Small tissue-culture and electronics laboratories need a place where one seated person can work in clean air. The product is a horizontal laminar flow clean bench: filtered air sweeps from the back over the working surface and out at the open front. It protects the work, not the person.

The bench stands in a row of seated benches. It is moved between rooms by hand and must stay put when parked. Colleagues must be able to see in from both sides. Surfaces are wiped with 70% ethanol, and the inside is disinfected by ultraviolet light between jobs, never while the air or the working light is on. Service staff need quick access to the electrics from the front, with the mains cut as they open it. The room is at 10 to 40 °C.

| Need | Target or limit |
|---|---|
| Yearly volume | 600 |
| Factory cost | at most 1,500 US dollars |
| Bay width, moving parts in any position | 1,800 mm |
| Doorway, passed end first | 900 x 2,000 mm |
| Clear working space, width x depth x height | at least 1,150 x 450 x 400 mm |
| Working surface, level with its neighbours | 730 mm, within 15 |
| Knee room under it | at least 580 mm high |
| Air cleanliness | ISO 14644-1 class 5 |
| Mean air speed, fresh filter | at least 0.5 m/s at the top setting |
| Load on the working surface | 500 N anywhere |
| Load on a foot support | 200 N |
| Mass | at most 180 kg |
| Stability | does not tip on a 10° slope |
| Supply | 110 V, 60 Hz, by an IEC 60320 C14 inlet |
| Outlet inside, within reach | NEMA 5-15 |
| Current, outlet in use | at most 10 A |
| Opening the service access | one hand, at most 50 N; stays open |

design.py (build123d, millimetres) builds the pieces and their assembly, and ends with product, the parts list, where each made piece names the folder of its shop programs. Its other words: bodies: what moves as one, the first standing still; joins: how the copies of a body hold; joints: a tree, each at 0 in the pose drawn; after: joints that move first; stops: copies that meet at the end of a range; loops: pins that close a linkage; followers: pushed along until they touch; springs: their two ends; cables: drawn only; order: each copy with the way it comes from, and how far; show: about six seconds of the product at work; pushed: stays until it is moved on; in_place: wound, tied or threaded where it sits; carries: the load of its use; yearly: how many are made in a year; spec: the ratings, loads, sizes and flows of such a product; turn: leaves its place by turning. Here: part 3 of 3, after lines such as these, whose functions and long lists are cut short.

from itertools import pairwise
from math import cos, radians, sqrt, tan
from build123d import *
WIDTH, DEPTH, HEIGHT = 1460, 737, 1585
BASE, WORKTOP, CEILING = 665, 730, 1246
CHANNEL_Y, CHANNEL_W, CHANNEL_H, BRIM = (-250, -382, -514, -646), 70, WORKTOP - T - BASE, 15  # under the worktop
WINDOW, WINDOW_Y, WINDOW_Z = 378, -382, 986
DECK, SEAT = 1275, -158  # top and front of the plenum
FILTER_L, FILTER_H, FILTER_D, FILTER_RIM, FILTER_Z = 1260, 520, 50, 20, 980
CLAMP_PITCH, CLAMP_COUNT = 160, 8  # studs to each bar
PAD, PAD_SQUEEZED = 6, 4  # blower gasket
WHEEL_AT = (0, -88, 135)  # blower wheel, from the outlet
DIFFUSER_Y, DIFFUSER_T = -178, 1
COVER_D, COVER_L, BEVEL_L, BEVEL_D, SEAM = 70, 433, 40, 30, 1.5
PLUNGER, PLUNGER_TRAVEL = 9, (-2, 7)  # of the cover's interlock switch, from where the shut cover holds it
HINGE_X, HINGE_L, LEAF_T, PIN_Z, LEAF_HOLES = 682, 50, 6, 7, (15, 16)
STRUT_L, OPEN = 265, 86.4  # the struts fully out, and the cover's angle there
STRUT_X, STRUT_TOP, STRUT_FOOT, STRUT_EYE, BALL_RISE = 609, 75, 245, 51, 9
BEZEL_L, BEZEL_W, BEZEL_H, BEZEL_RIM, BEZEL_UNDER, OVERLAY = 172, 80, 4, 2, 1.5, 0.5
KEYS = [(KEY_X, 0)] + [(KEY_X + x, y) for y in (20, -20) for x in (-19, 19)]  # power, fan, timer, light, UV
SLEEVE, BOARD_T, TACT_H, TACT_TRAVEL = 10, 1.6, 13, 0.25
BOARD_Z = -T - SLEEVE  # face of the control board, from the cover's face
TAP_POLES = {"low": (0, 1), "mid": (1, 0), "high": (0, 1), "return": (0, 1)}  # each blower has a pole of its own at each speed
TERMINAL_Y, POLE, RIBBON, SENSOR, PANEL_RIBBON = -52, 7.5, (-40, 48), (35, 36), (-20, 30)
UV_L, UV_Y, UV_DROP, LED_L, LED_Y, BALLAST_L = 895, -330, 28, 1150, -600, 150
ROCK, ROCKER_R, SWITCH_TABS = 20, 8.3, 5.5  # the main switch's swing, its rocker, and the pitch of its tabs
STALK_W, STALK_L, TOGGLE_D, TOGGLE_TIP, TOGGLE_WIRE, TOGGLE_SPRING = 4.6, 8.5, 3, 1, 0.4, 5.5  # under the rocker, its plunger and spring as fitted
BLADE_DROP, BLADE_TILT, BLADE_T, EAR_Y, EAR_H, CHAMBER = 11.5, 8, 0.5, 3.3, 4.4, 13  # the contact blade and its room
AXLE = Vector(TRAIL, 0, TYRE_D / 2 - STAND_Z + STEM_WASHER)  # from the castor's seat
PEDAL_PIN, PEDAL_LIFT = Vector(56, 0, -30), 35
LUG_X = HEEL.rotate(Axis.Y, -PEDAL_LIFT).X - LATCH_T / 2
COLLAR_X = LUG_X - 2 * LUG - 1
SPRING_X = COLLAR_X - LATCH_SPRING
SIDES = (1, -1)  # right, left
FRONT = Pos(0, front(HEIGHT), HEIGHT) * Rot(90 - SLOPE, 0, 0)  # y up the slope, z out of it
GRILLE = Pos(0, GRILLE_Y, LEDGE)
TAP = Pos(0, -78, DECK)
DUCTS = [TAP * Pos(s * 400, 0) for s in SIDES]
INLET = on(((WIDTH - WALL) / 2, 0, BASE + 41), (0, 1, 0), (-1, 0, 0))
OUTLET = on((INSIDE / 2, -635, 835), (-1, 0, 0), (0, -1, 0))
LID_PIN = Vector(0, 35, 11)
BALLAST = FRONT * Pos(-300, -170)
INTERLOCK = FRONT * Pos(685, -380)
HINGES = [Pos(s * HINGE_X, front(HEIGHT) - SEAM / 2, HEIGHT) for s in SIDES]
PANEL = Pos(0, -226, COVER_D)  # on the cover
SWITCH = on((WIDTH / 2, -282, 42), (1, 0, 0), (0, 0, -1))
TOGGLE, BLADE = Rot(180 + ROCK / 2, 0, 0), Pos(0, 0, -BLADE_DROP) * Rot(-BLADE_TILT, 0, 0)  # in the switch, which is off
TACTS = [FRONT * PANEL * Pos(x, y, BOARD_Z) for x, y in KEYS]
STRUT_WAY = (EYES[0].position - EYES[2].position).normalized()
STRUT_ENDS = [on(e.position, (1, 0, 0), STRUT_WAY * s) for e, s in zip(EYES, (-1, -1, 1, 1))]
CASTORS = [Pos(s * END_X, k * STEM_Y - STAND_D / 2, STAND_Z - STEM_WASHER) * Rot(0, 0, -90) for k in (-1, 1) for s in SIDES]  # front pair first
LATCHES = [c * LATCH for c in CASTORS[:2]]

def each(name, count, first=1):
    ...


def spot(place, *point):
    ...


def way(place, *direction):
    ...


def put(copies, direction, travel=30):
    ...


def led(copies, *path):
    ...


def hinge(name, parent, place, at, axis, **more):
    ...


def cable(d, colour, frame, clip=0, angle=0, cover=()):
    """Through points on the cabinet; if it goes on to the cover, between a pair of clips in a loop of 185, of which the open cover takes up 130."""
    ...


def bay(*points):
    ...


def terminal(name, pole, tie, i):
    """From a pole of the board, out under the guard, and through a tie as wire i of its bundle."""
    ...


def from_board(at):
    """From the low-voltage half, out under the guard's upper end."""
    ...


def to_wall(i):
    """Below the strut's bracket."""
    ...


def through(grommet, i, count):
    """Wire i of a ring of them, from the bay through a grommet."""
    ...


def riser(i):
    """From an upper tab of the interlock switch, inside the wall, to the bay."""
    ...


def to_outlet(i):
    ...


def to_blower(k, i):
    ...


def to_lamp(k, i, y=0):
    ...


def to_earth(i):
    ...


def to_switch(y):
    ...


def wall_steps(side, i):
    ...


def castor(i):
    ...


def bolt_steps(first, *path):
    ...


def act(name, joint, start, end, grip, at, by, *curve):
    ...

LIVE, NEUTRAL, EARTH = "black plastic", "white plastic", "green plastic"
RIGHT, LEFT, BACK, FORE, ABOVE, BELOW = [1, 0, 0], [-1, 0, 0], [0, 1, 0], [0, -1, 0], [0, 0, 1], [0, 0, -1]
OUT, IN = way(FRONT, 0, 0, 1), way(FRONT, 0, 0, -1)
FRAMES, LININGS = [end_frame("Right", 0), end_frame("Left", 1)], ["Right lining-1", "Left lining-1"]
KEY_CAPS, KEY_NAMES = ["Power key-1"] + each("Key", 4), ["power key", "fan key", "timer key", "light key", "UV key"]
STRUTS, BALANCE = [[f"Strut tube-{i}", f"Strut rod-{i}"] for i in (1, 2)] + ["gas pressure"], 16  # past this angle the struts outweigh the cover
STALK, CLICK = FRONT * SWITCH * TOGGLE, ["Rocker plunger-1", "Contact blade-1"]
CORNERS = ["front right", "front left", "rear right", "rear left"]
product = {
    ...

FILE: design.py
    "joints": [
        hinge("cover", "frame", HINGES[0], (0, 0, PIN_Z), LEFT, range=[0, OPEN], holds_by=["Strut tube-1", "Strut rod-1"]),
        *[hinge(f"strut {i}", "cover", STRUT_ENDS[i + 1], (0, 0, BALL_RISE), ABOVE) for i in (1, 2)],  # ball joints that work in one plane
        *[{"name": f"rod {i}", "type": "slide", "on": f"strut {i}", "moves": f"rod {i}", "at": spot(STRUT_ENDS[i - 1], 0, 0, BALL_RISE), "axis": tuple(STRUT_WAY), "range": [-8, 92]} for i in (1, 2)],
        hinge("rocker", "cover", FRONT * SWITCH, (0, 0, 0), LEFT, range=[0, ROCK], holds_by=CLICK),
        {"name": "rocker plunger", "type": "slide", "on": "rocker", "moves": "rocker plunger", "at": spot(STALK, 0, 0, STALK_L), "axis": way(STALK, *ABOVE), "range": [-0.8, 0.2]},
        hinge("contact blade", "cover", FRONT * SWITCH * BLADE, (0, 0, 0), RIGHT, range=[0, 2 * BLADE_TILT]),
        *[{"name": name, "type": "slide", "on": "cover", "moves": name, "at": spot(t, 0, 0, TACT_H), "axis": IN, "range": [0, TACT_TRAVEL]} for name, t in zip(KEY_NAMES, TACTS)],
        {"name": "interlock", "type": "slide", "on": "frame", "moves": "interlock", "at": spot(INTERLOCK, 0, 0, PLUNGER), "axis": OUT, "range": PLUNGER_TRAVEL},
        hinge("outlet lid", "frame", OUTLET, LID_PIN, LEFT, range=[0, 90], holds_by="hand"),
        *[hinge(f"blower {i}", "frame", d * Pos(0, 0, PAD_SQUEEZED), WHEEL_AT, LEFT) for i, d in enumerate(DUCTS, 1)],
        *[hinge(f"{c} swivel", "frame", p, (0, 0, 0), ABOVE) for c, p in zip(CORNERS, CASTORS)],
        *[hinge(f"brake {i}", f"{CORNERS[i - 1]} swivel", CASTORS[i - 1], PEDAL_PIN, FORE, range=[0, PEDAL_LIFT], holds_by=[f"Brake latch-{i}", f"Brake pedal-{i}"]) for i in (1, 2)],
        *[{"name": f"latch {i}", "type": "slide", "on": f"{CORNERS[i - 1]} swivel", "moves": f"latch {i}", "at": spot(p, 0, 0, LUG_X), "axis": way(p, *ABOVE), "range": [-2, 1]} for i, p in enumerate(LATCHES, 1)],
        *[hinge(f"{c} wheel", f"{c} swivel", p, AXLE, BACK, **({"after": {f"brake {i}": PEDAL_LIFT}} if i < 3 else {})) for i, (c, p) in enumerate(zip(CORNERS, CASTORS), 1)],
    ],
    "loops": [{"between": [f"rod {i}", "frame"], "at": spot(STRUT_ENDS[i - 1], 0, 0, BALL_RISE), "axis": RIGHT} for i in (1, 2)],
    "followers": [
        {"joint": "interlock", "between": ["Interlock plunger-1", "Striker-1"], "toward": 1},  # as the cover lifts, it cuts both poles of the supply inside the wall
        {"joint": "contact blade", "between": ["Contact blade-1", "Rocker-1"], "pushed": True},
        {"joint": "rocker plunger", "between": CLICK, "toward": 1},
        *[{"joint": f"latch {i}", "between": [f"Brake latch-{i}", f"Brake pedal-{i}"], "toward": 1} for i in (1, 2)],
    ],
    "springs": [
        {"copy": "Rocker spring-1", "from": ["rocker", spot(STALK, 0, 0, 0)], "to": ["rocker plunger", spot(STALK, 0, 0, TOGGLE_SPRING)]},
        *[{"copy": f"Brake spring-{i}", "from": [f"{CORNERS[i - 1]} swivel", spot(p, 0, 0, SPRING_X)], "to": [f"latch {i}", spot(p, 0, 0, COLLAR_X)]} for i, p in enumerate(LATCHES, 1)],
    ],
    "stops": [
        {"joint": "cover", "at": OPEN, "between": ["Strut rod-1", "Strut tube-1"]},  # both struts at the end of their stroke
        *[{"joint": "rocker", "at": a, "between": ["Rocker-1", "Main switch-1"]} for a in (0, ROCK)],
        *[{"joint": f"brake {i}", "at": a, "between": [f"Brake pedal-{i}", f"Braked fork-{i}"]} for i in (1, 2) for a in (0, PEDAL_LIFT)],
    ],
    "cables": [  # at the inlet and the switches, the wires end in fully insulated push-on receptacles; those in the wall are double-insulated
        cable(7.5, "black rubber", [spot(INLET, 0, 3, -31), spot(INLET, 0, 25, -52), (690, -110, 900), (690, -140, 1160), (690, -180, 1185), (685, -575, 1185), spot(INTERLOCK, 0, -10, -35)]),  # sheathed two-core flex, from fuse and neutral
        cable(3, EARTH, [spot(INLET, x, y, z) for x, y, z in ((0, 7, -31), (10, 40, -40), (33, 45, -60))] + to_earth(0)),
        cable(3, LIVE, riser(0), 0, 30, to_switch(-SWITCH_TABS)),
        cable(3, LIVE, terminal("mains", 0, 4, 0) + to_wall(0), 0, 150, to_switch(0)),
        cable(3, NEUTRAL, riser(1) + (terminal("mains", 1, 4, 1.5) + to_wall(1))[::-1]),
        cable(2, NEUTRAL, terminal("mains", 1, 4, 2.8) + to_wall(2), 0, 270, to_switch(SWITCH_TABS)),  # to the switch's lamp
        cable(3, EARTH, to_earth(2)[::-1], 1, 0, to_earth(6)),
        cable(3, EARTH, to_earth(4)[::-1] + to_earth(5)),
        cable(3, EARTH, to_earth(1)[::-1] + to_outlet(1)),
        *[cable(2.5, EARTH, to_earth(3)[::-1] + to_blower(k, 4)) for k in (0, 1)],
        *[cable(2.5, colour, terminal(tap, poles[k], k + 1, i) + bay((320, -318, 6 + 4 * k)) + to_blower(k, i)) for k in (0, 1) for i, ((tap, poles), colour) in enumerate(zip(TAP_POLES.items(), [LIVE] * 3 + [NEUTRAL]))],
        *[c for pole, colour in enumerate((LIVE, NEUTRAL)) for c in (
            cable(3, colour, terminal("outlet", pole, 3, 2 * pole) + to_wall(3 + pole) + to_outlet(2 * pole)),
            cable(2.2, colour, terminal("light", pole, 0, pole) + to_lamp(2, pole, 2.4 * pole - 1.2)),
            cable(2.2, colour, terminal("UV", pole, 0, pole + 2) + bay((245, -325, 6), (150, -300, 8)) + [spot(BALLAST, BALLAST_L / 2 + x, 8 + 6 * pole, 14) for x in (60, -1)]))],
        *[cable(3.5, "grey plastic", [spot(BALLAST, BALLAST_L / 2 + x, -6 - 6 * k, 14) for x in (-1, 60)] + to_lamp(k, k + 2)) for k in (0, 1)],  # a twin lead to each holder
        cable(5, "grey plastic", from_board(RIBBON) + bay((285, -38, 8), (270, -65, 12), (260, -88, 10)), 2, 0, [spot(FRONT * PANEL, *PANEL_RIBBON, BOARD_Z - z) for z in (25, BOARD_T)]),  # ten cores
        cable(4, "clear", from_board(SENSOR) + bay((290, -28, 6), (220, -32, 8), (205, -80, 10)) + through(2, 4, 5) + [(0, -300, 1340), spot(TAP, 0, 0, 45), spot(TAP, 0, 0, 6)]),  # no wire but the pressure hose, pushed on its barbs
    ],
    "order": [
        {"group": "earth tab", "steps": [put("Earth tab-1", ABOVE), put("Earth stud-1", BACK)]},
        {"group": "right wall", "steps": wall_steps("Right", 0)},
        {"group": "left wall", "steps": wall_steps("Left", 1)},
        {"group": "plenum", "steps": [
            put("Plenum-1", ABOVE), put(each("Stud", 8) + ["Tap nut-1"], BELOW, 25), put(each("Stud", 2 * CLAMP_COUNT, 13) + each("Rear standoff", 12), FORE, 25), put("Long rib-3", FORE), put(each("Filter guide", 2), BACK, 170)]},
        {"group": "rail", "steps": [put("Blower rail-1", ABOVE), put(each("Stud", 4, 9), BELOW, 90)]},
        {"group": "rear channel", "steps": [put("Channel-1", ABOVE), put("Earth stud-5", BACK)]},
        {"group": "guard", "steps": [put("Guard-1", OUT), put(each("Edge trim", 2), IN)]},
        {"group": "right end", "steps": [put("Right cover end-1", RIGHT), put("Striker-1", LEFT)]},
        *[{"group": f"bracket {i}", "steps": [put(f"Strut bracket-{i}", ABOVE), put(f"Strut nut-{i}", LEFT, 10)]} for i in range(1, 5)],
        *[{"group": f"doubler {i}", "steps": [put(f"Hinge doubler-{i}", ABOVE), put(each("Hinge nut", 2, 2 * i + 3), BELOW, 10)]} for i in (1, 2)],
        *[{"group": f"castor plate {i}", "steps": [put(f"Castor plate-{i}", ABOVE), put(f"Stem nut-{i}", ABOVE)]} for i in range(1, 5)],
        {"group": "worktop", "steps": [put("Worktop-1", ABOVE), put("Earth stud-6", BELOW)]},
        {"group": "diffuser", "steps": [put("Diffuser-1", ABOVE), put(each("Diffuser rib", 2), BACK)]},
        {"group": "rear panel", "steps": [put("Rear panel-1", ABOVE), put(each("Long rib", 2) + each("Short rib", 2), FORE), put("Rear seal-1", FORE, 50)]},
        {"group": "ceiling", "steps": [
            put("Ceiling-1", ABOVE), put(each("Lamp nut", 4), ABOVE, 10), put(each("Lamp nut", 2, 5) + each("Guard nut", 4) + each("Board standoff", 6), IN, 15),
            put(["@bracket 1", "@bracket 2"], OUT), put(each("Earth stud", 2, 3), OUT), put("@rail", ABOVE, 350)]},
        {"group": "intake", "steps": [put("Intake frame-1", ABOVE), put(each("Grille standoff", 16), BELOW, 10)]},
        *[{"group": f"tab {i}", "steps": [put(f"Diffuser tab-{i}", ABOVE), put(f"Diffuser nut-{i}", BACK, 10)]} for i in range(1, 5)],
        {"group": "inlet", "steps": [put("Inlet plate-1", ABOVE), put(each("Inlet nut", 2), FORE, 10), put("Mains inlet-1", BACK, 50), put(each("Inlet screw", 2), BACK)]},
        {"group": "board", "steps": [
            put("Control board-1", OUT), put(each("Tact switch", 5) + each("Tact button", 5) + ["Display-1"], OUT), put(KEY_CAPS, OUT)]},

        {"group": "cover", "steps": [
            put("Cover-1", OUT), put(["@doubler 1", "@doubler 2"], BACK, 80), put("@right end", RIGHT, 70), put("Left cover end-1", LEFT),
            put(["@bracket 3", "@bracket 4"], IN, 80), put("Earth stud-7", IN, 80),
            put(["Earth terminal-7"] + each("Bumper", 2) + each("Cable clip", 3, 4), IN, 80), put("Earth nut-7", IN, 80), put(["Main switch-1", "Rocker-1", "Rocker spring-1", *CLICK], RIGHT),
            put("Bezel-1", OUT), put("Overlay-1", OUT), put("Screen window-1", OUT), put("Ramp plate-1", OUT), put(each("Sleeve", 6), IN, 80), put("@board", IN, 80), put(each("Bezel screw", 6), IN, 80)]},
        {"group": "cabinet", "steps": [
            put("@left wall", ABOVE), put("@plenum", RIGHT), put("@ceiling", RIGHT), put("Back-1", BACK, 80), put("@intake", ABOVE),
            put(["@rear channel"] + each("Channel", 3, 2), BELOW, 80), put("@right wall", RIGHT), put(each("Jamb", 2), BACK), put([f"@tab {i}" for i in range(1, 5)], FORE, 600), put("Apron-1", FORE),
            *[led([f"{part}-{i}"], [x, 0, 0], [0, 0, -30], [0, -600, 0]) for part in ("Glazing tape", "Pane") for i, x in enumerate((40, -40, 40, -40), 1)],
            {"put": each("Glazing joint", 4) + each("Plenum caulk", 2), "in_place": "poured"},  # gunned in and smoothed after coating
            led(["@worktop"], [0, -3, 0], [0, 0, 22], [0, -600, 0]),
            *[step for part in ("Earth terminal", "Earth nut") for step in (put(f"{part}-1", BACK, 90), led([f"{part}-5"], [0, 16, 0], [0, 0, -80]), put(f"{part}-6", BELOW, 80))],
            put(each("Grommet", 3) + each("Cable clip", 3) + each("Harness tie", 5), OUT), put(["Interlock switch-1", "Interlock plunger-1"], OUT, 50),
            *[led(c, [0, 0, 20], [0, -60, 0], [0, 0, 45], [0, -30, 0], [0, 0, 300]) for c in (
                each("Blower gasket", 2) + ["Pressure tap-1"], each("Blower scroll", 2) + each("Blower wheel", 2) + each("Blower bush", 12) + each("Blower ferrule", 12), each("Blower nut", 12))],
            *[led(c, [0, 0, -100], [0, -450, 0]) for c in (each("UV holder", 2) + each("Lead grommet", 3) + ["LED lamp-1"], each("Lamp screw", 4))],
            {"put": ["UV lamp-1"], "turn": {"at": [0, UV_Y, CEILING - UV_DROP], "axis": RIGHT, "angle": 90}, "path": [[0, 0, -100], [0, -450, 0]]},
            put(["Ballast-1", "Power board-1"] + each("Earth terminal", 3, 2), OUT), put(each("Lamp screw", 2, 5) + each("Board screw", 6) + each("Earth nut", 3, 2), OUT),
            put("@guard", OUT, 50), put(each("Guard screw", 4), OUT),
            put(["Outlet-1", "Outlet lid-1"], LEFT, 50), put("@inlet", BACK, 50), put(each("Plate screw", 4), BACK),
            led(["HEPA filter-1", "Filter gasket-1"], [0, 60, 0], [0, 0, -25], [0, 150, 0]),
            *[led(c, [0, 70, 0], [0, 0, z], [0, 150, 0]) for i, z in ((2, 60), (1, -80)) for c in ([f"Filter clamp-{i}"], each("Clamp nut", CLAMP_COUNT, CLAMP_COUNT * (i - 1) + 1))],
            put("@rear panel", BACK, 50), put(each("Rear screw", 12), BACK),
            {"put": ["@diffuser"], "turn": {"at": [0, DIFFUSER_Y, CEILING - 1], "axis": LEFT, "angle": 60}, "path": [[0, 0, -85], [0, -650, 0]]},  # tipped, it passes under the lamps
            led(each("Diffuser screw", 4), [0, -30, 0], [0, 0, -40], [0, -600, 0]),
            put("Lattice-1", ABOVE), put("Prefilter-1", ABOVE), put("Grille-1", ABOVE), put(each("Grille screw", 16), ABOVE),
            put(each("Ball stud", 4) + each("Strut rod", 2) + each("Strut tube", 2), RIGHT),  # the studs are screwed in alone, and the struts snap on last with the cover up
            led(["@cover"], [-14, 0, 0], [0, -150, 0]),
            put(each("Fixed leaf", 2) + each("Moving leaf", 2), ABOVE), put(each("Hinge screw", 8), ABOVE)]},
        *[{"group": f"end frame {i + 1}", "steps": [
            put(FRAMES[i][0], RIGHT), put(f"@castor plate {i + 1}", FORE, 70), put(f"@castor plate {i + 3}", BACK, 70),
            *[put(c, RIGHT, 50) for c in FRAMES[i][1:]], put(each("Rivet nut", 4, 4 * i + 1), [-s, 0, 0]),
            put([f"Stem washer-{i + 1}", f"Stem washer-{i + 3}"], BELOW), put(castor(i + 1) + castor(i + 3), BELOW, 40)]} for i, s in enumerate(SIDES)],
        {"group": "rear frame", "steps": [put(each("Post", 2), BACK, 50), put(each("Cross rail", 2), BACK, 50)]},
        {"group": "foot frame", "steps": [put("Foot rail-1", ABOVE), put(each("Foot arm", 2), ABOVE, 50)]},
        put("@end frame 1", ABOVE), put("@rear frame", LEFT), put("@foot frame", LEFT), *bolt_steps(1, [-70, 0, 0], [0, 45, 0], [0, 0, 600]),
        put("@end frame 2", LEFT), *bolt_steps(5, [70, 0, 0], [0, 45, 0], [0, 0, 600]),
        put("@cabinet", ABOVE), *bolt_steps(9, [0, 0, -70], [60, 0, 0]),
    ],
    "show": [
        {"move": {"rocker": ROCK}, "seconds": 0.4},
        {"move": {"power key": TACT_TRAVEL, "fan key": TACT_TRAVEL, "light key": TACT_TRAVEL}, "seconds": 0.3},
        {"move": {"power key": 0, "fan key": 0, "light key": 0}, "light": True, "seconds": 0.3},  # the UV lamp stays dark while the fan runs
        {"move": {"blower 1": 1440, "blower 2": 1440, "outlet lid": 90}, "seconds": 1.5, "steady": True},
        {"move": {"rocker": 0, "outlet lid": 0}, "light": False, "seconds": 0.5},
        {"move": {"cover": OPEN}, "seconds": 1.5},
        {"move": {"cover": 0}, "seconds": 1.5},
    ],
    "carries": [{"on": ["Worktop-1"], "newtons": 500}],
    "spec": {
        "size": [WIDTH, DEPTH, HEIGHT], "grams": 158000, "volts": 110, "watts": 420,
        "mates": [["Mains inlet-1", "IEC 60320 C14"], ["Outlet-1", "NEMA 5-15R"]],
        "wetted": ["Worktop-1"], "meets": ["water", "ethanol"], "range_c": [10, 40],
        "flows": [
            {"of": "air", "in": spot(GRILLE, 0, -100, -20), "out": [0, SEAT / 3, FILTER_Z]},
            {"of": "air", "in": [0, (SEAT + DIFFUSER_Y) / 2, FILTER_Z], "out": [0, WINDOW_Y, FILTER_Z]}],
        "loads": [{"on": "Worktop-1", "newtons": 500, "way": BELOW, "at": [0, CHANNEL_Y[1], WORKTOP]}],
        "acts": [
            act("tread the brake", "brake 1", PEDAL_LIFT, 0, "Brake pedal-1", spot(CASTORS[0], *PEDAL_PIN + (26, 0, -24)), ["Brake spring-1", ["Brake latch-1", "Brake pedal-1"], ["Brake pedal-1", "Castor tyre-1"]], [PEDAL_LIFT, 60], [PEDAL_LIFT / 2, 5], [14, -7], [7, 2], [0, -9]),
            act("switch on", "rocker", 0, ROCK, "Rocker-1", spot(FRONT * SWITCH, 0, 6, 4), ["Rocker spring-1", CLICK], [0, 30], [9, 20], [12, 0], [ROCK, -10]),  # N mm: 5 N on the rocker
            act("key press", "fan key", 0, TACT_TRAVEL, "Key-1", spot(FRONT * PANEL, *KEYS[1], BEZEL_H + 1), ["dome of the bought switch"], [0, 0.5], [0.15, 2.5], [0.22, 1.4], [TACT_TRAVEL, 2.5]),
            act("lift the outlet lid", "outlet lid", 0, 90, "Outlet lid-1", spot(OUTLET, 0, -40, 11), ["spring of the bought lid"], [0, 1.5], [90, 3]),
            act("lift the cover until it rises by itself", "cover", 0, BALANCE, "Cover-1", spot(FRONT, 0, 6 - COVER_L, SEAM), STRUTS, [0, 13], [1, 16], [BALANCE, 0]),
            act("pull the cover down until it falls shut", "cover", OPEN, BALANCE, "Right cover end-1", spot(FRONT, WIDTH / 2, 30 - COVER_L, 25), STRUTS, [OPEN, 11], [55, 17], [30, 12], [BALANCE, 0]),
        ],
    },
}
